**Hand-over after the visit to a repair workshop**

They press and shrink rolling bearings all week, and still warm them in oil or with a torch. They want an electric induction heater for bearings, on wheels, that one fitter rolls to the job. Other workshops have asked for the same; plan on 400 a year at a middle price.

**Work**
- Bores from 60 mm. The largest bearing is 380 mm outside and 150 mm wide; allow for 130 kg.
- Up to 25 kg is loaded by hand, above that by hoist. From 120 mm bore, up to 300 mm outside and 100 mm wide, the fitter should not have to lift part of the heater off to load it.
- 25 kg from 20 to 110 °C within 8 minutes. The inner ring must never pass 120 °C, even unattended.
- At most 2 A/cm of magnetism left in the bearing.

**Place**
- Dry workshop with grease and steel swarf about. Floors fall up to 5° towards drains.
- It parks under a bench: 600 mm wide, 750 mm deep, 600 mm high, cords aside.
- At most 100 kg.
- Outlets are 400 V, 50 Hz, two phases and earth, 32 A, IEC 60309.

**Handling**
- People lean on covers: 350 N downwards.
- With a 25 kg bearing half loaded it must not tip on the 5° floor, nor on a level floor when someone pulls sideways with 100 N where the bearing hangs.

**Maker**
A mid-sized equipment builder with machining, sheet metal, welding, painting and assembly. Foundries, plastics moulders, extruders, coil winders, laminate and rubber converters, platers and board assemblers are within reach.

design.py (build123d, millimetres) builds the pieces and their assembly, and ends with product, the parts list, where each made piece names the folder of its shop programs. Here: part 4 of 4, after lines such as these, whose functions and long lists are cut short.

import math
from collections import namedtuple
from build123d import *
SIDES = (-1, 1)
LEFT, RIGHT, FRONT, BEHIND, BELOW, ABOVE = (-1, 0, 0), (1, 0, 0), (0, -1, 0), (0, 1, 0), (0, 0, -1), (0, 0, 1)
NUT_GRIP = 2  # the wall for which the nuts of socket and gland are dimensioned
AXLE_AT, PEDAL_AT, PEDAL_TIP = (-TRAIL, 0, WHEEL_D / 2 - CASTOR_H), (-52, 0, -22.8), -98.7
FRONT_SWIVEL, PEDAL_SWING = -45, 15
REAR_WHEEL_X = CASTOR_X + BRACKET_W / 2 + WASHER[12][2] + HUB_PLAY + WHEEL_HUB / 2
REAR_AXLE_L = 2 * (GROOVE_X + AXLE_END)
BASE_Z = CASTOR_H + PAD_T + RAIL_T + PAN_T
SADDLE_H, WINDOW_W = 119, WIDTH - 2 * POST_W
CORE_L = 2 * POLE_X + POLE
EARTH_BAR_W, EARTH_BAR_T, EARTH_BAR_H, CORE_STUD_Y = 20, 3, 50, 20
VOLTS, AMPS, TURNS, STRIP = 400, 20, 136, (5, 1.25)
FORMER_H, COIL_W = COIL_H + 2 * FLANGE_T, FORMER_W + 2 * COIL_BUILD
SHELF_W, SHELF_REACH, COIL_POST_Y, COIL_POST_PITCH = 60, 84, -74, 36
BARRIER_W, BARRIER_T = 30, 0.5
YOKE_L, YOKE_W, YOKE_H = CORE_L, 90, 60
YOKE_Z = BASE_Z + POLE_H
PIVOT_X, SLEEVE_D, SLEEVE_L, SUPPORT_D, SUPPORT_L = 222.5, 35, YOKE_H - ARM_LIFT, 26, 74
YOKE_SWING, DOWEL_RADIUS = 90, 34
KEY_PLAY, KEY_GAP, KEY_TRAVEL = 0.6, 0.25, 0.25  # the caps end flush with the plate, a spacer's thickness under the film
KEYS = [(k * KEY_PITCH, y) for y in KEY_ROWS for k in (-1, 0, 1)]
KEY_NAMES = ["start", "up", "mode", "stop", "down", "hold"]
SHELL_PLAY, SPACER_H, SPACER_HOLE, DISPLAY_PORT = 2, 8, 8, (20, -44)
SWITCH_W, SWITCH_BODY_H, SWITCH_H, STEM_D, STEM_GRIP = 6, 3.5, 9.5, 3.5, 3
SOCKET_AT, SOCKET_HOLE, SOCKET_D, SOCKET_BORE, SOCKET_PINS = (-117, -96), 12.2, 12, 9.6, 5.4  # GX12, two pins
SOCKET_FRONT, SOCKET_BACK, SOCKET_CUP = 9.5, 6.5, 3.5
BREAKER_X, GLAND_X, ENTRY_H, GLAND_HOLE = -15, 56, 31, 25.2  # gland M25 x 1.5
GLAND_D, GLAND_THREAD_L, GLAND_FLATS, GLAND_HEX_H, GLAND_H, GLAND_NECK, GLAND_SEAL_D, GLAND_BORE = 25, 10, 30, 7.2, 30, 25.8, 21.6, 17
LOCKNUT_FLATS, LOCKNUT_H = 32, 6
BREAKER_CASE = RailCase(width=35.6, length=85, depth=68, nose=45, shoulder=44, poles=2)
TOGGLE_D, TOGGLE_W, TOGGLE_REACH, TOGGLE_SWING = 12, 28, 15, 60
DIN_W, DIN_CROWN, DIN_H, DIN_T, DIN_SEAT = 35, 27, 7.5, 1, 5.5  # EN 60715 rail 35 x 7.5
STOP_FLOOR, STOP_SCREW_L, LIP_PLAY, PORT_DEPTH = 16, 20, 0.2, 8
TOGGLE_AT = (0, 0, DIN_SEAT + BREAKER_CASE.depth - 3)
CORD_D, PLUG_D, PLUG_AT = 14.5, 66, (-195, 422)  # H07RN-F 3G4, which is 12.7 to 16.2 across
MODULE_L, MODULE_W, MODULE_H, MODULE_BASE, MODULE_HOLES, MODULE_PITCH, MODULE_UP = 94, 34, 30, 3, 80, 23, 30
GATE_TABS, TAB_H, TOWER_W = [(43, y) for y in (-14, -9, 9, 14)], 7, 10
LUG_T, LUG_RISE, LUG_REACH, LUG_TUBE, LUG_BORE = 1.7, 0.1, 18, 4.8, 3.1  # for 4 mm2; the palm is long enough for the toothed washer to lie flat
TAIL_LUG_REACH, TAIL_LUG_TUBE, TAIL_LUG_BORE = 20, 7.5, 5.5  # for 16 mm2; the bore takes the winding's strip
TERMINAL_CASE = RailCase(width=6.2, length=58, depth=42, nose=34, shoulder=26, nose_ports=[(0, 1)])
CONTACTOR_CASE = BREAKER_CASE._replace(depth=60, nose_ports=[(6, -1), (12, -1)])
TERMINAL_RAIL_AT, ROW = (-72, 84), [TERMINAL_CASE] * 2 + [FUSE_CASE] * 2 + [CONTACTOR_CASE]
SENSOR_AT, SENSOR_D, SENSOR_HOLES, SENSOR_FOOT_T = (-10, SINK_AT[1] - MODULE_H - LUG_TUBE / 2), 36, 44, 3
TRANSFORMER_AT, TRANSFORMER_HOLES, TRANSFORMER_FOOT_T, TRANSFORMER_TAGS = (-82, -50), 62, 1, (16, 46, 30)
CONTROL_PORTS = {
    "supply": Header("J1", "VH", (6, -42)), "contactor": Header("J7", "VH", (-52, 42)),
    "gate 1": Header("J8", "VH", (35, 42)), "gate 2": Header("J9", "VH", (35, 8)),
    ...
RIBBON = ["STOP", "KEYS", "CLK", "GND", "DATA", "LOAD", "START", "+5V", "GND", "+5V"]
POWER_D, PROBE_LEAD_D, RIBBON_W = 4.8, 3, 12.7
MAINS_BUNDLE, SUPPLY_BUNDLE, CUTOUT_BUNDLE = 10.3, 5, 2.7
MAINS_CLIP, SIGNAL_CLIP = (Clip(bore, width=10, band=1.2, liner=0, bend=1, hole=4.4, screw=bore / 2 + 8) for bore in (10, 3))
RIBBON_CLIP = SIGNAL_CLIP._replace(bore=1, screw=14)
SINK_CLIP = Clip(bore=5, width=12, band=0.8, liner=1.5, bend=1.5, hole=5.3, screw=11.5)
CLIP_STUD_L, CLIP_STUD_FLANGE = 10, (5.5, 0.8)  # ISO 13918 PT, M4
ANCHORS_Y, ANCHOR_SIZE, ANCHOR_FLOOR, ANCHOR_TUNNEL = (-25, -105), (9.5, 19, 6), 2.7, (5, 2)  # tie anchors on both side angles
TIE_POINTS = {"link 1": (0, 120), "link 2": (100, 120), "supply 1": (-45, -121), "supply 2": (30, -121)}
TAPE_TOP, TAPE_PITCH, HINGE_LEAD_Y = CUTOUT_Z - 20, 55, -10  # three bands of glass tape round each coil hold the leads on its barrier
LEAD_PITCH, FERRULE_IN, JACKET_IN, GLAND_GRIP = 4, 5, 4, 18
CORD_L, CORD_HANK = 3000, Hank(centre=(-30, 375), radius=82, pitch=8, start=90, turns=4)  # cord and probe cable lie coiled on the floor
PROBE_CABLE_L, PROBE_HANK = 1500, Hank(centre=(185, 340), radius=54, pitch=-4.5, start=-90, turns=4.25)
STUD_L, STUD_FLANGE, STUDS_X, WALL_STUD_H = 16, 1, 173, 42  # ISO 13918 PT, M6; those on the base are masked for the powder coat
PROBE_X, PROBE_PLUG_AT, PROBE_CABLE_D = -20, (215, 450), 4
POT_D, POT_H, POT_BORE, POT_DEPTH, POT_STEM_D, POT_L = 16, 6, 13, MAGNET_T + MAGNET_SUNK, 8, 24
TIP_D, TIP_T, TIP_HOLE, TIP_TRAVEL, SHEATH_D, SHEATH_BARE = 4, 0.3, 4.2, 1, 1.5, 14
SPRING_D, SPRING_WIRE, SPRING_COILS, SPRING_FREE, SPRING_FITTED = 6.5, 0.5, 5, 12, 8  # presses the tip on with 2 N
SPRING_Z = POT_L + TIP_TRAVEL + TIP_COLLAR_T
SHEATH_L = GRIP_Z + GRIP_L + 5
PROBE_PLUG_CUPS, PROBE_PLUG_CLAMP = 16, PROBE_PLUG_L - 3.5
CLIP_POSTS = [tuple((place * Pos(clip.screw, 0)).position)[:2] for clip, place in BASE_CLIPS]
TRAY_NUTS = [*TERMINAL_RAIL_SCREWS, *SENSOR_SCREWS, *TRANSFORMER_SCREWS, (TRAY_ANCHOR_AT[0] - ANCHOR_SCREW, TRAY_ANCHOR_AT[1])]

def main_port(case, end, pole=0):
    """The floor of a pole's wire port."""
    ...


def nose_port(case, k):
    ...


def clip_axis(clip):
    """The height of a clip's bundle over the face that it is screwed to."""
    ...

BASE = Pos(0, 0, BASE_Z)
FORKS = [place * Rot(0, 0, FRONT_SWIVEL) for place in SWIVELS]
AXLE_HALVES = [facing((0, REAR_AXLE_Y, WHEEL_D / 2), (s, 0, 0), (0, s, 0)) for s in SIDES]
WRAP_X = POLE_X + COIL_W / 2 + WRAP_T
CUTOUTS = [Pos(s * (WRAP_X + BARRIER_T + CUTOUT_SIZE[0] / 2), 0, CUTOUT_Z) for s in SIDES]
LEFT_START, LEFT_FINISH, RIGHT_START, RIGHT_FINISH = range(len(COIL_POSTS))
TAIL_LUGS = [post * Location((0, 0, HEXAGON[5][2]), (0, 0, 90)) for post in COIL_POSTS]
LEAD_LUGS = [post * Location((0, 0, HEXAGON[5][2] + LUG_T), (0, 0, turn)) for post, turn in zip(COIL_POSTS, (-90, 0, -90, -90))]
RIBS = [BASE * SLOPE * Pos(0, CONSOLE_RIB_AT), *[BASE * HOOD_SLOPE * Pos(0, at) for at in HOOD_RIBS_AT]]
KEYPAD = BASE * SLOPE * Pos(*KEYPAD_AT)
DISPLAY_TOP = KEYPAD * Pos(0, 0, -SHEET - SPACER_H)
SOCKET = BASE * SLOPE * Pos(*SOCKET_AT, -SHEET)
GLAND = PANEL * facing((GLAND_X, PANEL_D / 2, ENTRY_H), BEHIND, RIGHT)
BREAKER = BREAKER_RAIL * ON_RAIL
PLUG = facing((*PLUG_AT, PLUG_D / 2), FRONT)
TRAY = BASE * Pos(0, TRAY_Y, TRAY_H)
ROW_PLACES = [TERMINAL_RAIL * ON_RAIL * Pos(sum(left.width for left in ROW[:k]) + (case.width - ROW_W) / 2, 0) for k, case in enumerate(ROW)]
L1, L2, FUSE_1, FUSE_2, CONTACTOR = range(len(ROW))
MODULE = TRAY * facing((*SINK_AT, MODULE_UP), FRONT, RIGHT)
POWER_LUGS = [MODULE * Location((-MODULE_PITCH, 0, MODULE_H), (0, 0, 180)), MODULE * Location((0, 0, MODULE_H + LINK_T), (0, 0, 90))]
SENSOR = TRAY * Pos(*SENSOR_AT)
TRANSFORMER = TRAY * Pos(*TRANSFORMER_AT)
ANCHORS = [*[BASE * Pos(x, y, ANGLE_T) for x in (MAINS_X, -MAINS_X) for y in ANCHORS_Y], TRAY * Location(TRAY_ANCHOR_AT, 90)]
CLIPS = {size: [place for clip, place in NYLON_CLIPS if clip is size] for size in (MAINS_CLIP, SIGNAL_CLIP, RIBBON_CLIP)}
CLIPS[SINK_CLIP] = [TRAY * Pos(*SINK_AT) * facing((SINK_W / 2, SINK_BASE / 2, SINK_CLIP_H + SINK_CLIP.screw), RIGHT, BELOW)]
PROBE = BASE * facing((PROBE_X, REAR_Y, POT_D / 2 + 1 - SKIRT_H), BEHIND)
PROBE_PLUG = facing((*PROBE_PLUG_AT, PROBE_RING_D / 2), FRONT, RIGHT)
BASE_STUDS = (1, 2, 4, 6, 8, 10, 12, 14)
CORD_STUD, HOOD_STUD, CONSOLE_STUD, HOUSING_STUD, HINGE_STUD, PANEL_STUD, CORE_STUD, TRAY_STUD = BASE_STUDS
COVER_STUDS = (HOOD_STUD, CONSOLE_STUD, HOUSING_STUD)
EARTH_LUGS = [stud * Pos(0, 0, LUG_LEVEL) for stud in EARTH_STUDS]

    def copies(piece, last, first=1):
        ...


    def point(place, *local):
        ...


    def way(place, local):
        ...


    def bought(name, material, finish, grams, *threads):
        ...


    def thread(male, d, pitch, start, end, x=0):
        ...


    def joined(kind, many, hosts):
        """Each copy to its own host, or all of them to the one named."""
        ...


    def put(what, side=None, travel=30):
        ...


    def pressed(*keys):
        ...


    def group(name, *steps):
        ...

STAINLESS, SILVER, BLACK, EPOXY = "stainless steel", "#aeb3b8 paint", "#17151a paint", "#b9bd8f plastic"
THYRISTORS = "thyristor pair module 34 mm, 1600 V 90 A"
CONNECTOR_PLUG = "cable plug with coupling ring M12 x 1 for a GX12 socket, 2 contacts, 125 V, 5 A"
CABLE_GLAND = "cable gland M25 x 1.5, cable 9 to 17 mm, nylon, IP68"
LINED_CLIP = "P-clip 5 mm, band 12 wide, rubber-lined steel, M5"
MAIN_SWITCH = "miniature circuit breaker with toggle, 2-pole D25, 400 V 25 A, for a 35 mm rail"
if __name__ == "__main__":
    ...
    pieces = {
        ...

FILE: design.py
        "Terminal rail": bought("DIN rail EN 60715 35 x 7.5, 90 long", "zinc steel", "zinc steel", 31),
        "Circuit breaker": bought(MAIN_SWITCH, "PA6-GF30 V0", "light grey plastic", 131),
        "Breaker toggle": bought(MAIN_SWITCH, "PA6-GF30 V0", "blue plastic", 4.5),
        "End stop": bought("screw end stop for 35 mm rail, 8 wide", "PA6-GF30 V0", "grey plastic", 8, thread(False, 3, 0.5, STOP_FLOOR, DIN_SEAT)),
        "Rail terminal": bought("rail terminal for three wires, 4 mm2 32 A", "PA6-GF30 V0", "light grey plastic", 13),
        "Contactor": bought("modular contactor, 2-pole, 440 V 32 A, coil 12 V DC 2.6 W, for a 35 mm rail", "PA6-GF30 V0", "light grey plastic", 240),
        "Fuse terminal": bought("rail fuse terminal with fuse 6.3 x 32, 500 V, 0.25 A slow", "PA6-GF30 V0", "black plastic", 26),
        "Cable gland": bought(CABLE_GLAND, "PA6", "light grey plastic", 9.9, thread(True, GLAND_D, 1.5, 1, -GLAND_THREAD_L)),
        "Gland seal": bought(CABLE_GLAND, "rubber", "black rubber", 3.2),
        "Gland dome nut": bought(CABLE_GLAND, "PA6", "light grey plastic", 6.2),
        "Gland locknut": bought(CABLE_GLAND, "PA6", "light grey plastic", 2.8, thread(False, GLAND_D, 1.5, -NUT_GRIP, -NUT_GRIP - LOCKNUT_H)),
        "Mains plug": bought("industrial mains plug IEC 60309, 2P+E, 400 V 32 A, screw terminals and cord grip", "PA6", "red plastic", 190),
        **{name: {**bought(f"nylon P-clip {clip.bore} mm, 10 wide, M4, black", "PA6", "black plastic", grams), "flexible": True}
           for name, clip, grams in (("Cable clip", MAINS_CLIP, 0.85), ("Small cable clip", SIGNAL_CLIP, 0.5))},
        "Ribbon clip": {**bought("nylon flat cable clip for a ribbon of 10 cores, 10 wide, M4, black", "PA6", "black plastic", 0.7), "flexible": True},
        "Sink clip": bought(LINED_CLIP, "zinc steel", "zinc steel", 4.2),
        "Sink clip liner": bought(LINED_CLIP, "rubber", "black rubber", 0.6),
        "Tie anchor": bought("screw-on cable tie mount 19 x 9.5, M4, for ties to 4.8 wide, heat-stabilised nylon", "PA6", "black plastic", 0.6),
        "Clip stud": bought("weld stud M4 x 10, ISO 13918 PT, stainless A2", "stainless steel 304", STAINLESS, 1, thread(True, 4, 0.7, CLIP_STUD_FLANGE[1], CLIP_STUD_L)),
        "Earth stud": bought("weld stud M6 x 16, ISO 13918 PT, stainless A2", "stainless steel 304", STAINLESS, 3.1, thread(True, 6, 1, STUD_FLANGE, STUD_L)),
        **dict.fromkeys(["Earth lock washer", "Module lock washer"], bought("toothed lock washer M6, DIN 6798 A", "spring steel", "zinc steel", 0.35)),
        "Earth lug": bought("bare ring terminal 4 mm2, M6, long palm 10 wide", "copper, tinned", "tin", 1.9),
        **dict.fromkeys(["Coil lock washer", "Terminal lock washer"], bought("toothed lock washer M5, DIN 6798 A", "spring steel", "zinc steel", 0.25)),
        **dict.fromkeys(["Power lug", "Coil lug"], bought("bare ring terminal 4 mm2, M5, long palm 10 wide", "copper, tinned", "tin", 2)),
        "Tail lug": bought("bare ring terminal 16 mm2, M5", "copper, tinned", "tin", 3.1),  # brazed onto the stripped end of the winding
        "Thyristor base": bought(THYRISTORS, "nickel-plated copper", "nickel", 84),
        "Thyristor module": bought(THYRISTORS, "PBT-GF30 V0", "black plastic", 56, *[thread(False, 5, 0.8, MODULE_H - 1, MODULE_H - 11, k * MODULE_PITCH) for k in (-1, 0, 1)]),
        "Thyristor terminals": bought(THYRISTORS, "nickel-plated copper", "nickel", 5.2),
        "Current transformer": bought("current transformer 50 A / 25 mA, window 12", "PBT-GF30 V0", "black plastic", 35),
        "Control transformer": bought("control transformer EI 48 with thermal fuse, 400 V / 15 V, 10 VA", "electrical steel and copper", "dark grey paint", 330),
        "Probe magnet": bought("ring magnet 12 x 6 x 3, magnetised along, samarium-cobalt, 300 C", "samarium-cobalt", "nickel", 2.1),
        "Thermocouple": bought("thermocouple type K, insulated, sheath 1.5 with contact shoe 4 and collar, glass-silk cable, 400 C", "stainless steel 304", STAINLESS, 4),
        "Probe plug": bought(CONNECTOR_PLUG, "zinc alloy, nickel plated", "nickel", 8.7),
        "Probe plug ring": bought(CONNECTOR_PLUG, "zinc alloy, nickel plated", "nickel", 3.6),
    }

    OUTWARD, INWARD = way(KEYPAD, ABOVE), way(KEYPAD, BELOW)

    bodies = {
        "frame": ["Base pan-1"],
        "yoke": ["Hinge sleeve-1", "Stop quadrant-1", "Yoke arm-1", "Yoke end plate-1", "Yoke pack-1", *copies("Hinge bush", 2)],
        "toggle": ["Breaker toggle-1"],
        "probe tip": ["Thermocouple-1"],
    }
    joints = [
        {"name": "yoke swing", "type": "hinge", "on": "frame", "moves": "yoke", "at": [PIVOT_X, 0, YOKE_Z + YOKE_H / 2], "axis": ABOVE,
         "range": [0, YOKE_SWING], "lifts_off": True},
        # the parked probe's tip is pressed in flush; off the skirt it stands out as far again, with its collar on the pot
        {"name": "probe tip", "type": "slide", "on": "frame", "moves": "probe tip", "at": point(PROBE, 0, 0, POT_L), "axis": way(PROBE, ABOVE), "range": [0, TIP_TRAVEL]},
        {"name": "main switch", "type": "hinge", "on": "frame", "moves": "toggle", "at": point(BREAKER, *TOGGLE_AT), "axis": way(BREAKER, LEFT),
         "range": [0, TOGGLE_SWING], "holds_by": ["Circuit breaker-1", "Breaker toggle-1"]},
    ]
    for k, (side, fork, half) in enumerate(zip(("left", "right"), FORKS, AXLE_HALVES), 1):
        front, rear = f"front {side}", f"rear {side}"
        bodies.update({f"{front} {part}": [f"Front castor {part}-{k}"] for part in ("fork", "wheel", "pedal")})
        bodies[f"{rear} wheel"] = [f"Rear wheel-{k}"]
        joints += [
            {"name": f"{front} swivel", "type": "hinge", "on": "frame", "moves": f"{front} fork", "at": point(fork, 0, 0, 0), "axis": ABOVE},
            {"name": f"{front} wheel", "type": "hinge", "on": f"{front} fork", "moves": f"{front} wheel", "at": point(fork, *AXLE_AT), "axis": way(fork, BEHIND)},
            {"name": f"{front} brake", "type": "hinge", "on": f"{front} fork", "moves": f"{front} pedal", "at": point(fork, *PEDAL_AT), "axis": way(fork, FRONT),
             "range": [0, PEDAL_SWING], "holds_by": [f"Front castor fork-{k}", f"Front castor pedal-{k}"]},
            {"name": f"{rear} wheel", "type": "hinge", "on": "frame", "moves": f"{rear} wheel", "at": point(half, 0, 0, REAR_WHEEL_X), "axis": LEFT},
        ]
    for k, (name, at) in enumerate(zip(KEY_NAMES, KEYS), 1):
        bodies[f"{name} key"] = [f"Key stem-{k}", f"Key cap-{k}"]
        joints.append({"name": f"{name} key", "type": "slide", "on": "frame", "moves": f"{name} key", "at": point(DISPLAY_TOP, *at, SWITCH_H), "axis": INWARD, "range": [0, KEY_TRAVEL]})

    joins = [
        # MIG stitches on the base, TIG on stainless, laminations and the preheated pivot; ribs, backing and ledge are spot-welded, the studs stud-welded
        *joined("weld", [*copies("Base rail", 2), "Left side angle-1", "Right side angle-1"], "Base pan-1"),
        *joined("weld", copies("Castor pad", 2) + copies("Axle bracket", 2), copies("Base rail", 2) * 2),
        *joined("weld", copies("Axle bracket", 2), "Rear axle-1"),  # at the inner cheeks; the axle lines the brackets up before they are tacked
        *joined("snap", copies("Axle circlip", 2), "Rear axle-1"),
        *joined("weld", ["Left post cover-1", "Right post cover-1", "Saddle rib-1"], "Saddle cover-1"),
        *joined("weld", copies("Hinge doubler", 2), "Right post cover-1"),
        *joined("weld", copies("Console side", 2), "Console shell-1"),
        *joined("weld", copies("Hood side", 2), "Rear hood-1"),
        *joined("weld", ["Cover rib-1", "Keypad backing-1"], "Console shell-1"),
        *joined("weld", copies("Clip stud", 2), "Cover rib-1"),
        *joined("weld", copies("Cover rib", 3, 2), "Rear hood-1"),
        *joined("weld", ["Left post cover-1", "Saddle cover-1", "Right post cover-1"], "Deck ledge-1"),
        *joined("weld", [f"Earth stud-{k}" for k in BASE_STUDS], "Base pan-1"),
        *joined("weld", [f"Earth stud-{k + 1}" for k in BASE_STUDS[1:]], ["Hood side-2", "Console side-2", "Left post cover-1", "Rear hinge block-1", "Rear panel-1", "Earth bar-1", "Gear tray-1"]),
        ["Earth bar-1", "U core-1", "weld"],
        *joined("weld", ["Yoke pack-1", "Yoke arm-1"], "Yoke end plate-1"),
        *joined("weld", ["Hinge sleeve-1", "Stop quadrant-1"], "Yoke arm-1"),
        ["Stop quadrant-1", "Hinge sleeve-1", "weld"],
        *joined("weld", ["Pivot tongue-1", "Stop bracket-1"], "Pivot post-1"),
        ["Stop dowel-1", "Stop bracket-1", "press"],
        # bushes and key caps come with their interference, which is not drawn
        *joined("press", copies("Hinge bush", 2), "Hinge sleeve-1"),
        *joined("press", copies("Key cap", 6), copies("Key stem", 6)),
        # self-clinching: the sheet flows into their undercuts
        *joined("press", copies("Pan clinch nut", 8) + copies("Clip standoff", len(CLIP_POSTS)), "Base pan-1"),
        *joined("press", copies("Housing clinch nut", 8), ["Left post cover-1"] * 4 + ["Right post cover-1"] * 4),
        *joined("press", copies("Panel clinch nut", 2), "Rear panel-1"),
        *joined("press", copies("Tray clinch nut", len(TRAY_NUTS)) + copies("Control standoff", 4), "Gear tray-1"),
        *joined("press", copies("Keypad stud", 6), "Keypad plate-1"),
        # small yoke, socket and probe
        *[join for cheek in copies("Small yoke cheek", 2) for join in joined("stake", copies("Rivet", 4), cheek)],
        ["Socket insert-1", "Probe socket-1", "crimp"],  # the socket comes with its insert fixed in it
        ["Probe grip-1", "Probe pot-1", "press"],
        ["Probe magnet-1", "Probe pot-1", "glue"],  # potted in ceramic cement
        ["Probe magnet-1", "Base pan-1", "magnet"],
        # epoxy and impregnating varnish on the coils; silicone cement, transfer tape elsewhere
        *joined("glue", ["Terminal flange-1", "Former flange-1", "Coil-1", *copies("Former wedge", 4)], "Former tube-1"),
        *joined("glue", ["Terminal flange-2", "Former flange-2", "Coil-2", *copies("Former wedge", 8, 5)], "Former tube-2"),
        *joined("glue", copies("Former wedge", 16, 9), copies("Former wedge", 8)),
        *joined("glue", copies("Former wedge", 16, 9) + ["Core sole-1", "Saddle pad-1"], "U core-1"),
        *joined("glue", copies("Coil wrap", 2), copies("Coil", 2)),
        *joined("glue", copies("Cutout barrier", 2), copies("Coil wrap", 2)),
        *joined("glue", copies("Thermal cutout", 2), copies("Cutout barrier", 2)),
        *joined("glue", copies("Pole seal", 2), ["Left post cover-1", "Right post cover-1"]),
        ["Hood mat-1", "Rear hood-1", "glue"],
        *joined("glue", ["Warning plate-1", "Probe plate-1"], "Console shell-1"),
        *joined("glue", ["Keypad plate-1", "Display window-1", "Keypad film-1"], "Keypad spacer-1"),
        *joined("solder", copies("Key switch", 6) + copies("LED display", 2) + copies("LED lamp", 3), "Display board-1"),
    ]

    # Wires are fine-stranded, in silicone for 600 V and 180 C. What the D25 breaker protects is 4 mm2, or 2.5 mm2 on the short way to the fuses
    POWER, FUSE_FEED, BRANCH = (f"{area} mm2 silicone 600 V" for area in (4, 2.5, 1))
    PRIMARY_AMPS, SUPPLY_AMPS, CONTACTOR_AMPS, CUTOUT_AMPS, GATE_AMPS, RIBBON_AMPS, SIGNAL_AMPS = 0.03, 0.67, 0.22, 0.24, 0.1, 0.08, 0.01
    ROW_COPIES = [*copies("Rail terminal", 2), *copies("Fuse terminal", 2), "Contactor-1"]
    TRAY_WIRED, BOARD_FITTED, COILS_WIRED = "Power lug-1", "Control board screw-1", "Coil lug-1"

    def spot(x, y, h):
        """A point that the fitter leads a run through; h is above the base."""
        return point(BASE, x, y, h)

    def coiled(hank, d):
        """A hank on the floor, with all its turns on one level"""
        return [point(Location(hank.centre, hank.start + 45 * k), hank.radius + hank.pitch * k / 8, 0, d / 2) for k in range(int(8 * hank.turns) + 1)]

    def wire_end(copy, by, place, at, side, **more):
        return {"on": copy, "by": by, "at": point(place, *at), "out": way(place, side), **more}

    def pair_end(copy, by, place, pins, side):
        middle = (Vector(pins[0]) + Vector(pins[1])) / 2
        return wire_end(copy, by, place, middle, side, pins={str(k): point(place, *pin) for k, pin in enumerate(pins, 1)})

    def port_mouth(floor, sunk=0):
        x, y, z = floor
        return x, y + math.copysign(PORT_DEPTH - sunk, y), z

    def ferrule(copy, place, case, side, pole):
        """The wide ports of breaker and contactor take its collar as well."""
        return wire_end(copy, "ferrule", place, port_mouth(main_port(case, side, pole), FERRULE_IN if case.poles > 1 else 0), (0, side, 0))

    def breaker_port(side, pole):
        return ferrule("Circuit breaker-1", BREAKER, BREAKER_CASE, side, pole)

    def rail_port(device, side, pole=0):
        return ferrule(ROW_COPIES[device], ROW_PLACES[device], ROW[device], side, pole)

    def lug_end(lug, post, d, place, reach=LUG_REACH, tube=LUG_TUBE):
        return wire_end(post, f"ring M{d}", place, (reach, 0, tube / 2 + LUG_RISE), RIGHT, drawn=lug)

    def earth_end(k):
        return lug_end(f"Earth lug-{k}", f"Earth stud-{k}", 6, EARTH_LUGS[k - 1])

    def coil_end(post):
        return lug_end(f"Coil lug-{post + 1}", f"Coil terminal bolt-{post + 1}", 5, LEAD_LUGS[post])

    def thyristor_end(k):
        return lug_end(f"Power lug-{k}", "Thyristor terminals-1", 5, POWER_LUGS[k - 1])

    def transformer_tag(side, face):
        pitch, span, height = TRANSFORMER_TAGS
        return side * pitch / 2, face * span / 2, height

    def board_port(name, **more):
        return {"board": "Control board-1", "ref": CONTROL_PORTS[name].reference, **more}

    def in_clip(piece, clip, k=1):
        place = CLIPS[clip][k - 1]
        return {"by": f"{piece}-{k}", "at": point(place, 0, 0, clip_axis(clip)), "along": way(place, BEHIND)}

    def on_tray(d, *names):
        return {name: {"tie": "Gear tray-1", "at": point(TRAY, *TIE_POINTS[name], d / 2), "along": RIGHT} for name in names}

    def on_anchor(k, d):
        return {"tie": f"Tie anchor-{k}", "at": point(ANCHORS[k - 1], 0, 0, ANCHOR_SIZE[2] + d / 2), "along": way(ANCHORS[k - 1], BEHIND)}

    def taped(copy, *at):
        return {"by": "tape", "on": copy, "at": [round(v, 3) for v in at], "along": BELOW}

    def down_the_coil(k, y, d):
        x = SIDES[k - 1] * (WRAP_X + BARRIER_T + d / 2)
        return {f"tape {k}{band}": taped(f"Cutout barrier-{k}", x, y, TAPE_TOP - n * TAPE_PITCH) for n, band in enumerate("abc")}

    def covered(cover, *via):
        return {"via": list(via), "cover": cover}

    def harness(name, after, ends, runs, holds=None, **conductors):
        return {"name": name, "after": after, "ends": ends, "holds": holds or {}, "runs": runs, **conductors}

    def lead(name, after, net, size, amps, start, finish, *run, holds=None, **more):
        """A single wire."""
        return harness(name, after, {"a": start, "b": finish}, [{"via": ["a", *run, "b"], **more}], holds, wires=[[net, "a.1", "b.1", size, amps]])

    def board_pair(name, port, unit, run, size, amps, cores, holds=None):
        """Two wires from a unit on the gear tray to a plug on the control board; a core is its net, the plug's pin and its colour."""
        return harness(name, BOARD_FITTED, {"unit": unit, "plug": board_port(port)}, [run], holds,
                       wires=[[net, f"unit.{k}", f"plug.{pin}", f"{size} {colour}", amps] for k, (net, pin, colour) in enumerate(cores, 1)])

    def coil_tail(post, net, colour):
        """The winding's strip in its glass-silk sleeve, drawn round"""
        place, face = TAIL_LUGS[post], -COIL_POST_Y - COIL_W / 2
        winding = wire_end(f"Coil-{post // 2 + 1}", "lead", place, (face, 0, TAIL_LUG_TUBE / 2 + LUG_RISE), LEFT)
        lug = lug_end(f"Tail lug-{post + 1}", f"Coil terminal bolt-{post + 1}", 5, place, TAIL_LUG_REACH, TAIL_LUG_TUBE)
        return lead(f"Coil tail {post + 1}", f"Tail lug-{post + 1}", net, f"{STRIP[0] * STRIP[1]} mm2 enamel", AMPS, winding, lug, face - TAIL_LUG_REACH, cover=f"{colour} sleeve")

    def gate_pair(k, tabs, length):
        unit = pair_end("Thyristor terminals-1", "spade 2.8", MODULE, [(*GATE_TABS[tab], MODULE_H - 1 + TAB_H) for tab in tabs], ABOVE)
        return board_pair(f"Gate {k}", f"gate {k}", unit, covered("twisted", "unit", length, "plug"), BRANCH, GATE_AMPS, [(f"GATE{k}", 1, "yellow"), (f"CATHODE{k}", 2, "red")])

    def type_k(d, start, finish):
        return [{"kind": "2x0.22 twisted thermocouple cable", "d": d, "from": start, "to": finish, "cores": [["PROBE_P", "1", "1", "green", 0], ["PROBE_N", "2", "2", "white", 0]]}]

    def bond(name, stud, *run, holds=None):
        """It comes on the piece that it earths, and is then nutted to its stud on the base."""
        later = {"after": f"Earth lug-{stud}"}
        return lead(f"{name} earth", f"Earth lug-{stud + 1}", "PE", f"{POWER} green-yellow", 0, earth_end(stud + 1), {**earth_end(stud), **later}, *run,
                    holds={key: {**hold, **later} for key, hold in (holds or {}).items()})

    # Supplies
    #   mains, 400 V 50 Hz 20 A from two phases: plug, cord 3 x 4 mm2, gland, two-pole breaker, terminals L1 and L2
    #   control, 15 V 0.67 A: a 0.25 A fuse in each phase, control transformer; rectified and regulated to 12 V and 5 V on the control board
    # Loads and inputs
    #   coils, in series, 20 A: L1, contactor, through the current transformer, thyristor pair, start of the right coil (its inner post),
    #     its finish (outer post), link, finish of the left coil (inner post), its start (outer post), contactor, L2;
    #     so the flux falls in one leg as it rises in the other
    #   contactor's coil, 12 V 0.22 A: a pair of leads from the control board, fed through both cut-outs in series
    #   thyristor gates: four leads from the control board's isolated drive, which also has the snubber and the varistor
    #   current transformer and probe socket (type K wire): a pair of leads each to the control board
    #   keys, digits and lamps: display board, on a ten-core ribbon to the control board
    #     (the stop key demagnetises and opens the contactor; it also trips a latch, as a break in its core does,
    #     which cuts gate drive and contactor without the controller until the start key is pressed)
    #   earth: the cord's conductor on a stud of its own; a lead of 4 mm2 to each cover, the hinge, the rear panel, the core's earth bar and the gear tray;
    #     the 12 V circuit through two of the control board's screws

    # The cord's blue core is a phase, and is sleeved black. Its earth core lies in a loop, so that it is the last to go taut if the cord slips
    CORD_CORES = [("L1 IN", "L1", "brown", AMPS), ("L2 IN", "L2", "blue", AMPS), ("PE", "PE", "green-yellow", 0)]
    cord = harness(
        "Cord", f"Earth lug-{CORD_STUD}",
        ends={"plug": wire_end("Mains plug-1", "screw", PLUG, (0, 0, 0), BELOW, drawn="Mains plug-1"),
              "jacket": {"on": "Cable gland-1", "by": "strip", "at": point(GLAND, 0, 0, -GLAND_THREAD_L - JACKET_IN), "along": FRONT},
              "L1": breaker_port(1, 1), "L2": breaker_port(1, 0), "PE": earth_end(CORD_STUD)},
        holds={"gland": {"by": "Gland seal-1", "at": point(GLAND, 0, 0, GLAND_GRIP), "along": FRONT}},
        runs=[["gland", CORD_L, spot(GLAND_X, 310, -80), *coiled(CORD_HANK, CORD_D), "plug"],
              ["gland", GLAND_GRIP + GLAND_THREAD_L + JACKET_IN, "jacket"], covered("brown sleeve", "jacket", 45, "L1"), covered("sleeve", "jacket", 45, "L2"),
              ["jacket", 130, spot(75, 140, 38), spot(95, 155, 30), spot(78, 160, 12), "PE"]],
        cables=[{"kind": "3x4 rubber cable", "d": CORD_D, "from": "plug", "to": "jacket",
                 "cores": [[net, pin, pin, colour, amps] for net, pin, colour, amps in CORD_CORES]}],
        wires=[[net, f"jacket.{pin}", f"{pin}.1", f"4 mm2 flex {colour}", amps] for net, pin, colour, amps in CORD_CORES])

    # Both phases pass the core in one glass-silk sleeve; the left coil's return joins them on their way onto the gear tray
    mains_loom = harness(
        "Mains loom", "Cable clip-1",
        ends={"breaker L1": breaker_port(-1, 1), "breaker L2": breaker_port(-1, 0), "L1": rail_port(L1, -1), "L2": rail_port(L2, -1),
              "contactor": rail_port(CONTACTOR, -1, 0), "coil": coil_end(LEFT_START)},
        holds={**{f"clip {k}": in_clip("Cable clip", MAINS_CLIP, k) for k in (1, 2, 3)}, **{f"anchor {k}": on_anchor(k, MAINS_BUNDLE) for k in (1, 2)},
               "mains": on_anchor(5, MAINS_BUNDLE)},
        runs=[["breaker L1", 67, "clip 1"], ["breaker L2", 59, "clip 1"], covered("sleeve", "clip 1", 100, "clip 2", 117, "anchor 1", 80, "anchor 2", 80, "clip 3"),
              ["coil", 135, "clip 3", 93, "mains", 78, "contactor"], ["mains", 54, "L1"], ["mains", 57, "L2"]],
        wires=[["L1", "breaker L1.1", "L1.1", f"{POWER} brown", AMPS], ["L2", "breaker L2.1", "L2.1", f"{POWER} black", AMPS],
               ["T2", "contactor.1", "coil.1", f"{POWER} red", AMPS]])

    load_circuit = [
        lead("L1 link", TRAY_WIRED, "L1", f"{POWER} brown", AMPS, rail_port(L1, 1), rail_port(CONTACTOR, 1, 1), 108, spot(-75, -68, 38)),
        lead("L2 link", TRAY_WIRED, "L2", f"{POWER} black", AMPS, rail_port(L2, 1), rail_port(CONTACTOR, 1, 0), 70),
        lead("Thyristor feed", TRAY_WIRED, "T1", f"{POWER} brown", AMPS, rail_port(CONTACTOR, -1, 1), thyristor_end(1), 72, point(SENSOR, 0, 0, MODULE_UP)),
        lead("Coil feed", "Sink clip-1", "COIL IN", f"{POWER} red", AMPS, thyristor_end(2), {**coil_end(RIGHT_START), "after": COILS_WIRED}, 93, "clip", 75,
             holds={"clip": in_clip("Sink clip liner", SINK_CLIP)}),
        lead("Coil link", COILS_WIRED, "COIL LINK", f"{POWER} grey", AMPS, coil_end(LEFT_FINISH), coil_end(RIGHT_FINISH), 149, "link 1", 100, "link 2", 118,
             holds=on_tray(POWER_D, "link 1", "link 2")),
        coil_tail(LEFT_START, "T2", "white"), coil_tail(LEFT_FINISH, "COIL LINK", "grey"),
        coil_tail(RIGHT_START, "COIL IN", "white"), coil_tail(RIGHT_FINISH, "COIL LINK", "grey"),
    ]

    # The push-on receptacles on transformer and thyristors are fully insulated
    PHASES = [("L1", "brown", L1, FUSE_1, -1), ("L2", "black", L2, FUSE_2, 1)]
    control_circuit = [
        *[lead(f"{net} fuse feed", TRAY_WIRED, net, f"{FUSE_FEED} {colour}", PRIMARY_AMPS,
               wire_end(ROW_COPIES[terminal], "ferrule", ROW_PLACES[terminal], port_mouth(nose_port(TERMINAL_CASE, 0)), BEHIND), rail_port(fuse, 1), 65)
          for net, colour, terminal, fuse, _ in PHASES],
        *[lead(f"{net} primary", TRAY_WIRED, f"{net} FUSED", f"{BRANCH} {colour}", PRIMARY_AMPS,
               rail_port(fuse, -1), wire_end("Control transformer-1", "spade 2.8", TRANSFORMER, transformer_tag(side, 1), BEHIND),
               62, point(TRANSFORMER, side * 12, 62, 36))
          for net, colour, _, fuse, side in PHASES],
        board_pair("Control supply", "supply", pair_end("Control transformer-1", "spade 2.8", TRANSFORMER, [transformer_tag(s, -1) for s in SIDES], FRONT),
                   covered("twisted", "unit", 72, "supply 1", 75, "supply 2", 80, "plug"), BRANCH, SUPPLY_AMPS, [("AC_IN", 1, "violet"), ("AC2", 3, "violet")],
                   on_tray(SUPPLY_BUNDLE, "supply 1", "supply 2")),
        gate_pair(1, (0, 1), 58), gate_pair(2, (3, 2), 85),
        board_pair("Contactor coil", "contactor", pair_end("Contactor-1", "ferrule", ROW_PLACES[CONTACTOR], [port_mouth(nose_port(CONTACTOR_CASE, k)) for k in (0, 1)], FRONT),
                   covered("sleeve", "unit", 110, "plug"), BRANCH, CONTACTOR_AMPS, [("PERMIT", 2, "blue"), ("COIL", 3, "white")]),
        board_pair("Current sensor", "current", pair_end("Current transformer-1", "lead", SENSOR, [(s * LEAD_PITCH / 2, -SENSOR_D / 2, MODULE_UP) for s in SIDES], FRONT),
                   covered("twisted", "unit", 55, "plug"), "AWG24", SIGNAL_AMPS, [("CT", 1, "orange"), ("BIAS", 2, "white")]),
    ]

    # Each cut-out's own leads, in glass-silk sleeve, with a plug of their own, so that a coil is changed without cutting a wire
    CUTOUT_NETS = {"left": {2: "+12V", 3: "CUTOUTS"}, "right": {1: "CUTOUTS", 2: "PERMIT"}}  # by the plug's pin
    cutouts = harness(
        "Cut-outs", "Small cable clip-1",
        ends={**{side: pair_end(f"Thermal cutout-{k + 1}", "lead", CUTOUTS[k], [(0, s * LEAD_PITCH / 2, 0) for s in SIDES], BELOW) for k, side in enumerate(CUTOUT_NETS)},
              **{f"{side} plug": board_port(f"{side} cutout") for side in CUTOUT_NETS}},
        holds={**down_the_coil(1, 0, CUTOUT_BUNDLE), **down_the_coil(2, 0, CUTOUT_BUNDLE), "anchor": on_anchor(3, CUTOUT_BUNDLE),
               "bar": taped("Earth bar-1", -CORE_L / 2 - EARTH_BAR_T - CUTOUT_BUNDLE / 2, 0, BASE_Z + EARTH_BAR_H),  # out of the way of the housing's earth stud
               **{f"clip {k}": in_clip("Small cable clip", SIGNAL_CLIP, k) for k in range(1, 6)}},
        runs=[covered("blue sleeve", "left", 20, "tape 1a", TAPE_PITCH, "tape 1b", TAPE_PITCH, "tape 1c", 48, "bar", 124, spot(-184, -25, 29), spot(-178, -62, 24), "clip 1",
                      125, "clip 2", 125, "clip 3", 82, "clip 4", 135, "clip 5", 92, "left plug"),
              covered("blue sleeve", "right", 20, "tape 2a", TAPE_PITCH, "tape 2b", TAPE_PITCH, "tape 2c", 98, "anchor", 118, "clip 4"),
              covered("blue sleeve", "clip 5", 82, "right plug")],
        wires=[[net, f"{side}.{k}", f"{side} plug.{pin}", "0.25 mm2 FEP 600 V white", CUTOUT_AMPS]
               for side, nets in CUTOUT_NETS.items() for k, (pin, net) in enumerate(nets.items(), 1)])

    # Probe lead and ribbon come with the console. Each lies in a free loop toward the front, so that it is plugged with the console lifted by 100
    probe_lead = harness(
        "Probe lead", "Small cable clip-6",
        ends={"socket": pair_end("Socket pins-1", "solder", SOCKET, [(s * SOCKET_PINS / 2, 0, -SOCKET_BACK - SOCKET_CUP) for s in SIDES], BELOW), "plug": board_port("probe")},
        holds={"clip": in_clip("Small cable clip", SIGNAL_CLIP, 6)},
        runs=[["socket", 90, "clip", 195, spot(-115, -355, 45), spot(-60, -360, 45), "plug"]],
        cables=type_k(PROBE_LEAD_D, "socket", "plug"))
    ribbon = harness(
        "Ribbon", "Ribbon clip-1",
        ends={"display": {"board": "Display board-1", "ref": "J1", "exit": way(KEYPAD, FRONT)}, "control": board_port("display", exit=FRONT)},
        holds={"clip": {**in_clip("Ribbon clip", RIBBON_CLIP), "row": RIGHT}},
        runs=[["display", 41, "clip", 150, spot(DISPLAY_PORT[0], -385, 40), "control"]],
        cables=[{"kind": f"ribbon {len(RIBBON)}-way", "from": "display", "to": "control",
                 "cores": [[net, str(k), str(k), "grey" if k > 1 else "red", RIBBON_AMPS if net in ("+5V", "GND") else SIGNAL_AMPS] for k, net in enumerate(RIBBON, 1)]}])

    probe_cable = harness(
        "Probe cable", "Probe plug-1",
        ends={"probe": wire_end("Thermocouple-1", "lead", PROBE, (0, 0, SHEATH_L), ABOVE), "plug": wire_end("Probe plug-1", "solder", PROBE_PLUG, (0, 0, PROBE_PLUG_CUPS), ABOVE)},
        holds={"clamp": {"by": "Probe plug-1", "at": point(PROBE_PLUG, 0, 0, PROBE_PLUG_CLAMP), "along": way(PROBE_PLUG, ABOVE)}},
        runs=[["probe", PROBE_CABLE_L, spot(10, 265, -50), spot(70, 277, -85), *coiled(PROBE_HANK, PROBE_CABLE_D), "clamp", PROBE_PLUG_CLAMP - PROBE_PLUG_CUPS - 1, "plug"]],
        cables=type_k(PROBE_CABLE_D, "probe", "plug"))

    # The leads of hood and console lie in a loop clear of the covers' rims, so that each cover can be stood beside the heater with its lead on
    bonding = [
        bond("Hood", HOOD_STUD, 280, spot(170, 92, 72), spot(80, 92, 58), spot(80, 94, 12)),
        bond("Console", CONSOLE_STUD, 300, spot(185, -335, 42), spot(175, -360, 28), spot(170, -335, 10)),
        bond("Housing", HOUSING_STUD, 119, spot(-180, -100, 35)),
        bond("Hinge", HINGE_STUD, 73, "tape 2a", TAPE_PITCH, "tape 2b", TAPE_PITCH, "tape 2c", 145, "anchor", 62,
             holds={**down_the_coil(2, HINGE_LEAD_Y, POWER_D), "anchor": on_anchor(4, POWER_D)}),
        bond("Rear panel", PANEL_STUD, 58), bond("Core", CORE_STUD, 88), bond("Tray", TRAY_STUD, 65),
    ]
    harnesses = [cord, mains_loom, *load_circuit, *control_circuit, cutouts, probe_lead, ribbon, probe_cable, *bonding]

    def under_swivel(k):
        """The fork is turned out of each bolt's way; here it is lowered"""
        aside = {f"Front castor {part}-{k}": [0, 0, -20] for part in ("fork", "wheel", "pedal")}
        return [{**put(copies(piece, 4 * k, 4 * k - 3), BELOW, 18), "aside": aside} for piece in ("Castor washer", "Front castor bolt")]

    def earthed(studs, side):
        return [put([f"{piece}-{k}" for k in studs], side, 18) for piece in ("Earth seat nut", "Earth lug", "Earth lock washer", "Earth nut")]

    def tied(where, first):
        """Four insulated tie bolts, from the front."""
        front, back = (first + 3, first), (first + 11, first + 8)
        return [put(copies(f"{where} sleeve", 4), FRONT, 90), put(copies("Insulating washer", *front), FRONT), put(copies("Tie washer", *front), FRONT),
                put(copies(f"{where} tie bolt", 4), FRONT, 110),
                put(copies("Insulating washer", *back), BEHIND), put(copies("Tie washer", *back), BEHIND), put(copies("Tie nut", *front), BEHIND)]

    def wound(k):
        posts, outside = (2 * k, 2 * k - 1), (SIDES[k - 1], 0, 0)
        return [group(f"coil {k}", put(f"Former tube-{k}"), put(f"Terminal flange-{k}", BELOW), put(f"Former flange-{k}", ABOVE),
                      {"put": [f"Coil-{k}"], "in_place": "wound"}, {"put": [f"Coil wrap-{k}"], "in_place": "wound"},
                      put(f"Cutout barrier-{k}", outside), put(f"Thermal cutout-{k}", outside), put(copies("Former wedge", 4 * k, 4 * k - 3), ABOVE, 130),
                      put(copies("Coil terminal bolt", *posts), BELOW), put(copies("Coil seat nut", *posts), ABOVE), put(copies("Tail lug", *posts), ABOVE)),
                put(f"@coil {k}", ABOVE, 290)]

    def screwed_at_sides(piece, each):
        return [put(copies(piece, each), LEFT), put(copies(piece, 2 * each, each + 1), RIGHT)]

    order = [
        # base
        put("Base pan-1"), put(copies("Pan clinch nut", 8) + copies("Clip standoff", len(CLIP_POSTS)), BELOW), put(copies("Base rail", 2), BELOW), put(copies("Castor pad", 2), BELOW),
        put(copies("Axle bracket", 2), BELOW), put("Rear axle-1", RIGHT, REAR_AXLE_L),
        put(["Left side angle-1", "Right side angle-1"], ABOVE), put([f"Earth stud-{k}" for k in BASE_STUDS], ABOVE),
        put(copies("Tie anchor", 4), ABOVE), put(copies("Anchor screw", 4), ABOVE),
        *[put([f"Front castor {part}-{k}" for part in ("plate", "fork", "wheel", "pedal")], BELOW) for k in (1, 2)], *under_swivel(1), *under_swivel(2),
        *[put(piece, side, 60) for k, side in ((1, LEFT), (2, RIGHT)) for piece in (f"Axle washer-{k}", f"Rear wheel-{k}", f"Axle washer-{k + 2}", f"Axle circlip-{k}")],
        # core and coils
        group("core", put("U core-1"), put("Earth bar-1", LEFT), put("Earth stud-13", LEFT), *earthed((13,), LEFT),
              put("Core sole-1", BELOW), put("Clamp liner-1", FRONT), put("Core clamp-1", FRONT), put("Core clamp-2", BEHIND), *tied("Limb", 1)),
        put("@core", ABOVE, 60), put(copies("Clamp washer", 8), ABOVE), put(copies("Clamp bolt", 8), ABOVE), put(copies("Clamp nut", 8), BELOW, 18),
        *wound(1), *wound(2), put(copies("Former wedge", 16, 9), ABOVE, 210), put("Saddle pad-1", ABOVE),
        group("front hinge jaw", put("Hinge plate-1"), put("Front hinge block-1", BEHIND), put(copies("Hinge washer", 2), FRONT), put(copies("Front block bolt", 2), FRONT)),
        group("rear hinge jaw", put("Rear hinge block-1"), put("Earth stud-9", BELOW), *earthed((9,), BELOW),
              put("Hinge shim-1", BEHIND), put("Hinge plate-2", BEHIND), put("Rear block screw-1", BEHIND)),
        put("@front hinge jaw", FRONT, 60), put("@rear hinge jaw", BEHIND, 60), put("Pole plate-1", FRONT), put("Pole plate-2", BEHIND),
        *tied("Leg", 5),
        # electrics; breaker, contactor and terminals snap onto their rails and off singly, but are slid on here
        group("power switch", put("Heat sink-1"), put(["Thyristor base-1", "Thyristor module-1", "Thyristor terminals-1"], FRONT),
              put(copies("Module lock washer", 2), FRONT, 45), put(copies("Module screw", 2), FRONT, 45),
              put("Thyristor link-1", FRONT), put("Terminal lock washer-3", FRONT), put("Terminal screw-3", FRONT)),
        group("gear", put("Gear tray-1"), put(copies("Tray clinch nut", len(TRAY_NUTS)), BELOW), put(copies("Control standoff", 4), BELOW),
              put("Earth stud-15", ABOVE), *earthed((15,), ABOVE), put("Tie anchor-5", ABOVE), put("Anchor screw-5", ABOVE),
              put("Terminal rail-1", ABOVE), put(copies("Terminal rail screw", 2), ABOVE),
              *[put(piece, LEFT, 100) for piece in ("End stop-4", "Contactor-1", "Fuse terminal-2", "Fuse terminal-1", "Rail terminal-2", "Rail terminal-1", "End stop-3")],
              put(copies("End stop screw", 4, 3), ABOVE, 70),
              put("@power switch", ABOVE), put(copies("Sink screw", 2), BELOW),
              put(["Current transformer-1", "Control transformer-1"], ABOVE), put(copies("Sensor screw", 2) + copies("Transformer screw", 2), ABOVE, 55),
              put(copies("Power lug", 2), FRONT), put(["Sink clip-1", "Sink clip liner-1"], RIGHT), put("Sink clip washer-1", RIGHT), put("Sink clip screw-1", RIGHT),
              put(copies("Terminal lock washer", 2), FRONT), put(copies("Terminal screw", 2), FRONT),
              put("Control board-1", ABOVE), put(copies("Control board screw", 4), ABOVE, 55)),
        put("@gear", ABOVE, 60), put(copies("Tray screw", 4), ABOVE),
        group("mains entry", put("Rear panel-1"), put(copies("Panel clinch nut", 2), FRONT), put("Earth stud-11", BEHIND), *earthed((11,), BEHIND),
              put("Breaker rail-1", ABOVE, 60), put(copies("Breaker rail screw", 2), BEHIND),
              put("End stop-1", ABOVE, 60), put("End stop screw-1", BEHIND), put(["Circuit breaker-1", "Breaker toggle-1"], ABOVE, 60),
              put("End stop-2", ABOVE), put("End stop screw-2", BEHIND, 80),
              put(["Cable gland-1", "Gland seal-1", "Gland dome nut-1"], BEHIND), put("Gland locknut-1", FRONT, 12)),
        put("@mains entry", ABOVE, 60), put(copies("Rear panel screw", 4), ABOVE, 70),
        put("Mains plug-1", BEHIND), *earthed([k for k in BASE_STUDS if k not in COVER_STUDS], ABOVE),
        put(copies("Coil lug", 4), ABOVE), put(copies("Cable clip", 3) + copies("Small cable clip", 5), ABOVE), put(copies("Clip washer", 8), ABOVE), put(copies("Clip screw", 8), ABOVE),
        put(copies("Coil lock washer", 4), ABOVE), put(copies("Coil terminal nut", 4), ABOVE),
        # core housing, hinge and yoke
        *[group(cover.lower(), put(f"{cover} cover-1"), put(copies("Housing clinch nut", *nuts), FRONT, 10))
          for cover, nuts in (("Left post", (4, 1)), ("Right post", (8, 5)))],
        group("core housing", put("Saddle cover-1"), put("Saddle rib-1", BELOW), put("@left post", LEFT), put("@right post", RIGHT), put("Deck ledge-1", FRONT),
              put(copies("Hinge doubler", 2), RIGHT), put("Earth stud-7", RIGHT), *earthed((7,), RIGHT)),
        # the housing goes on with its earth lead hanging free; the lead's stud on the base lies in the open, in front of it
        put("@core housing", ABOVE, 360), *screwed_at_sides("Housing screw", 2), *earthed((HOUSING_STUD,), ABOVE), put(copies("Pole seal", 2), ABOVE),
        group("pivot", put("Pivot post-1"), put("Pivot tongue-1", LEFT), put("Stop bracket-1", LEFT), put("Stop dowel-1", ABOVE)),
        # the hinge bolts are tightened once the yoke lies on both poles, with the pin leaned back through its play
        put("@pivot", RIGHT, 50), put(copies("Hinge washer", 4, 3), BEHIND), put(copies("Hinge bolt", 2), BEHIND, 80), put("Thrust washer-1", ABOVE, 70),
        group("yoke", put("Yoke pack-1"), put("Yoke end plate-1", RIGHT), put("Yoke arm-1", RIGHT), put("Hinge sleeve-1", RIGHT), put("Stop quadrant-1", BEHIND),
              put("Hinge bush-1", BELOW), put("Hinge bush-2", ABOVE)),
        put("@yoke", ABOVE, 70),
        # covers; hood and console stand beside the heater while their earth leads are nutted to the base
        put("Back panel-1", BEHIND), put(copies("Back panel screw", 8), BEHIND),
        group("hood", put("Rear hood-1"), put(copies("Cover rib", 3, 2), BELOW), put("Hood side-1", LEFT), put("Hood side-2", RIGHT),
              put("Earth stud-3", LEFT), *earthed((3,), LEFT), put("Hood mat-1", ABOVE)),
        *earthed((HOOD_STUD,), ABOVE), {"put": ["@hood"], "path": [[0, 0, 13], [0, 6, 0], [0, 0, 60]]}, *screwed_at_sides("Hood screw", 2),
        group("keypad", put("Keypad plate-1"), put(copies("Keypad stud", 6), OUTWARD), put("Keypad spacer-1", OUTWARD), put("Keypad film-1", OUTWARD), put("Display window-1", INWARD)),
        group("display", put("Display board-1"), *[put([f"Key switch-{k}", f"Key stem-{k}"], OUTWARD) for k in range(1, 7)],
              put(copies("LED display", 2) + copies("LED lamp", 3), OUTWARD), put(copies("Key cap", 6), OUTWARD)),
        group("console", put("Console shell-1"), put(["Cover rib-1", "Keypad backing-1"], INWARD), put("Console side-1", LEFT), put("Console side-2", RIGHT),
              put(copies("Clip stud", 2), INWARD), put("Earth stud-5", LEFT), *earthed((5,), LEFT),
              put("@keypad", OUTWARD), put(copies("Display standoff", 6), INWARD), put("@display", INWARD), put(copies("Display board screw", 6), INWARD),
              put(["Probe socket-1", "Socket insert-1", "Socket pins-1"], INWARD), put("Socket nut-1", OUTWARD),
              put(["Small cable clip-6", "Ribbon clip-1"], INWARD), put(copies("Clip washer", 10, 9), INWARD), put(copies("Clip nut", 2), INWARD),
              put("Probe plate-1", OUTWARD), put("Warning plate-1", ABOVE)),
        *earthed((CONSOLE_STUD,), ABOVE), put("@console", ABOVE, 120), *screwed_at_sides("Console screw", 3),
        # small yoke and probe
        group("small yoke", put("Small yoke pack-1"), put("Small yoke cheek-1", FRONT), put("Small yoke cheek-2", BEHIND), put(copies("Rivet", 4), FRONT, 45)),
        put("@small yoke", RIGHT, 400),
        group("probe", put("Probe pot-1"), put("Thermocouple-1", BEHIND), put("Probe spring-1", BEHIND), put("Probe grip-1", BEHIND, 40), put("Probe magnet-1", FRONT)),
        put("@probe", BEHIND), put(["Probe plug-1", "Probe plug ring-1"], ABOVE),
    ]

    product = {
        "name": "Induction bearing heater with swing yoke, 8 kVA",
        "yearly": 400,
        "pieces": pieces,
        "bodies": bodies,
        "joins": joins,
        "joints": joints,
        "stops": [
            {"joint": "yoke swing", "at": 0, "between": ["Yoke arm-1", "Stop dowel-1"]},
            {"joint": "yoke swing", "at": YOKE_SWING, "between": ["Stop quadrant-1", "Stop dowel-1"]},
            {"joint": "probe tip", "at": 0, "between": ["Thermocouple-1", "Base pan-1"]},
            {"joint": "probe tip", "at": TIP_TRAVEL, "between": ["Thermocouple-1", "Probe grip-1"]},
        ],
        "springs": [{"copy": "Probe spring-1", "from": ["probe tip", point(PROBE, 0, 0, SPRING_Z)], "to": ["frame", point(PROBE, 0, 0, SPRING_Z + SPRING_FITTED)]}],
        "harnesses": harnesses,
        "order": order,
        "beside": ["Small yoke pack-1", *copies("Small yoke cheek", 2), *copies("Rivet", 4)],
        # the rated work hangs on the closed yoke only, on its edges to either side of this point
        "tools": [{"on": "Yoke pack-1", "at": [0, 0, YOKE_Z + YOKE_H], "payload_kg": 150}],
        "carries": [{"on": ["Yoke pack-1"], "newtons": 1470}],
        "show": [
            {"move": {"yoke swing": YOKE_SWING}, "seconds": 2},
            {"move": {"yoke swing": 0}, "seconds": 2},
            {"move": {"main switch": TOGGLE_SWING, "front left brake": PEDAL_SWING, "front right brake": PEDAL_SWING}, "seconds": 0.4},
            *pressed("mode", "up", "start"),
            {"light": True, "seconds": 1.2},
            *pressed("stop"),
        ],
        "spec": {
            "grams": 80000,
            "size": [450, None, 532],  # over covers and hinge sleeve, without the rear wheels and the stop's horn
            "volts": VOLTS,
            "watts": VOLTS * AMPS,
            "ip": 20,
            "mates": [["Probe socket-1", "M12x1"]],
            "loads": [  # someone who leans on a cover, or pulls the yoke against a stop; the rated work where it stands on the saddle
                *[{"on": cover, "newtons": 400, "way": BELOW, "at": point(place, 0, 0, 0)} for cover, place in zip(("Console shell-1", "Rear hood-1"), RIBS)],
                {"joint": "yoke swing", "newtons": 200},
                {"on": "Saddle cover-1", "newtons": 1470, "way": BELOW, "at": point(BASE, 0, 0, SADDLE_H)},
            ],
        },
    }
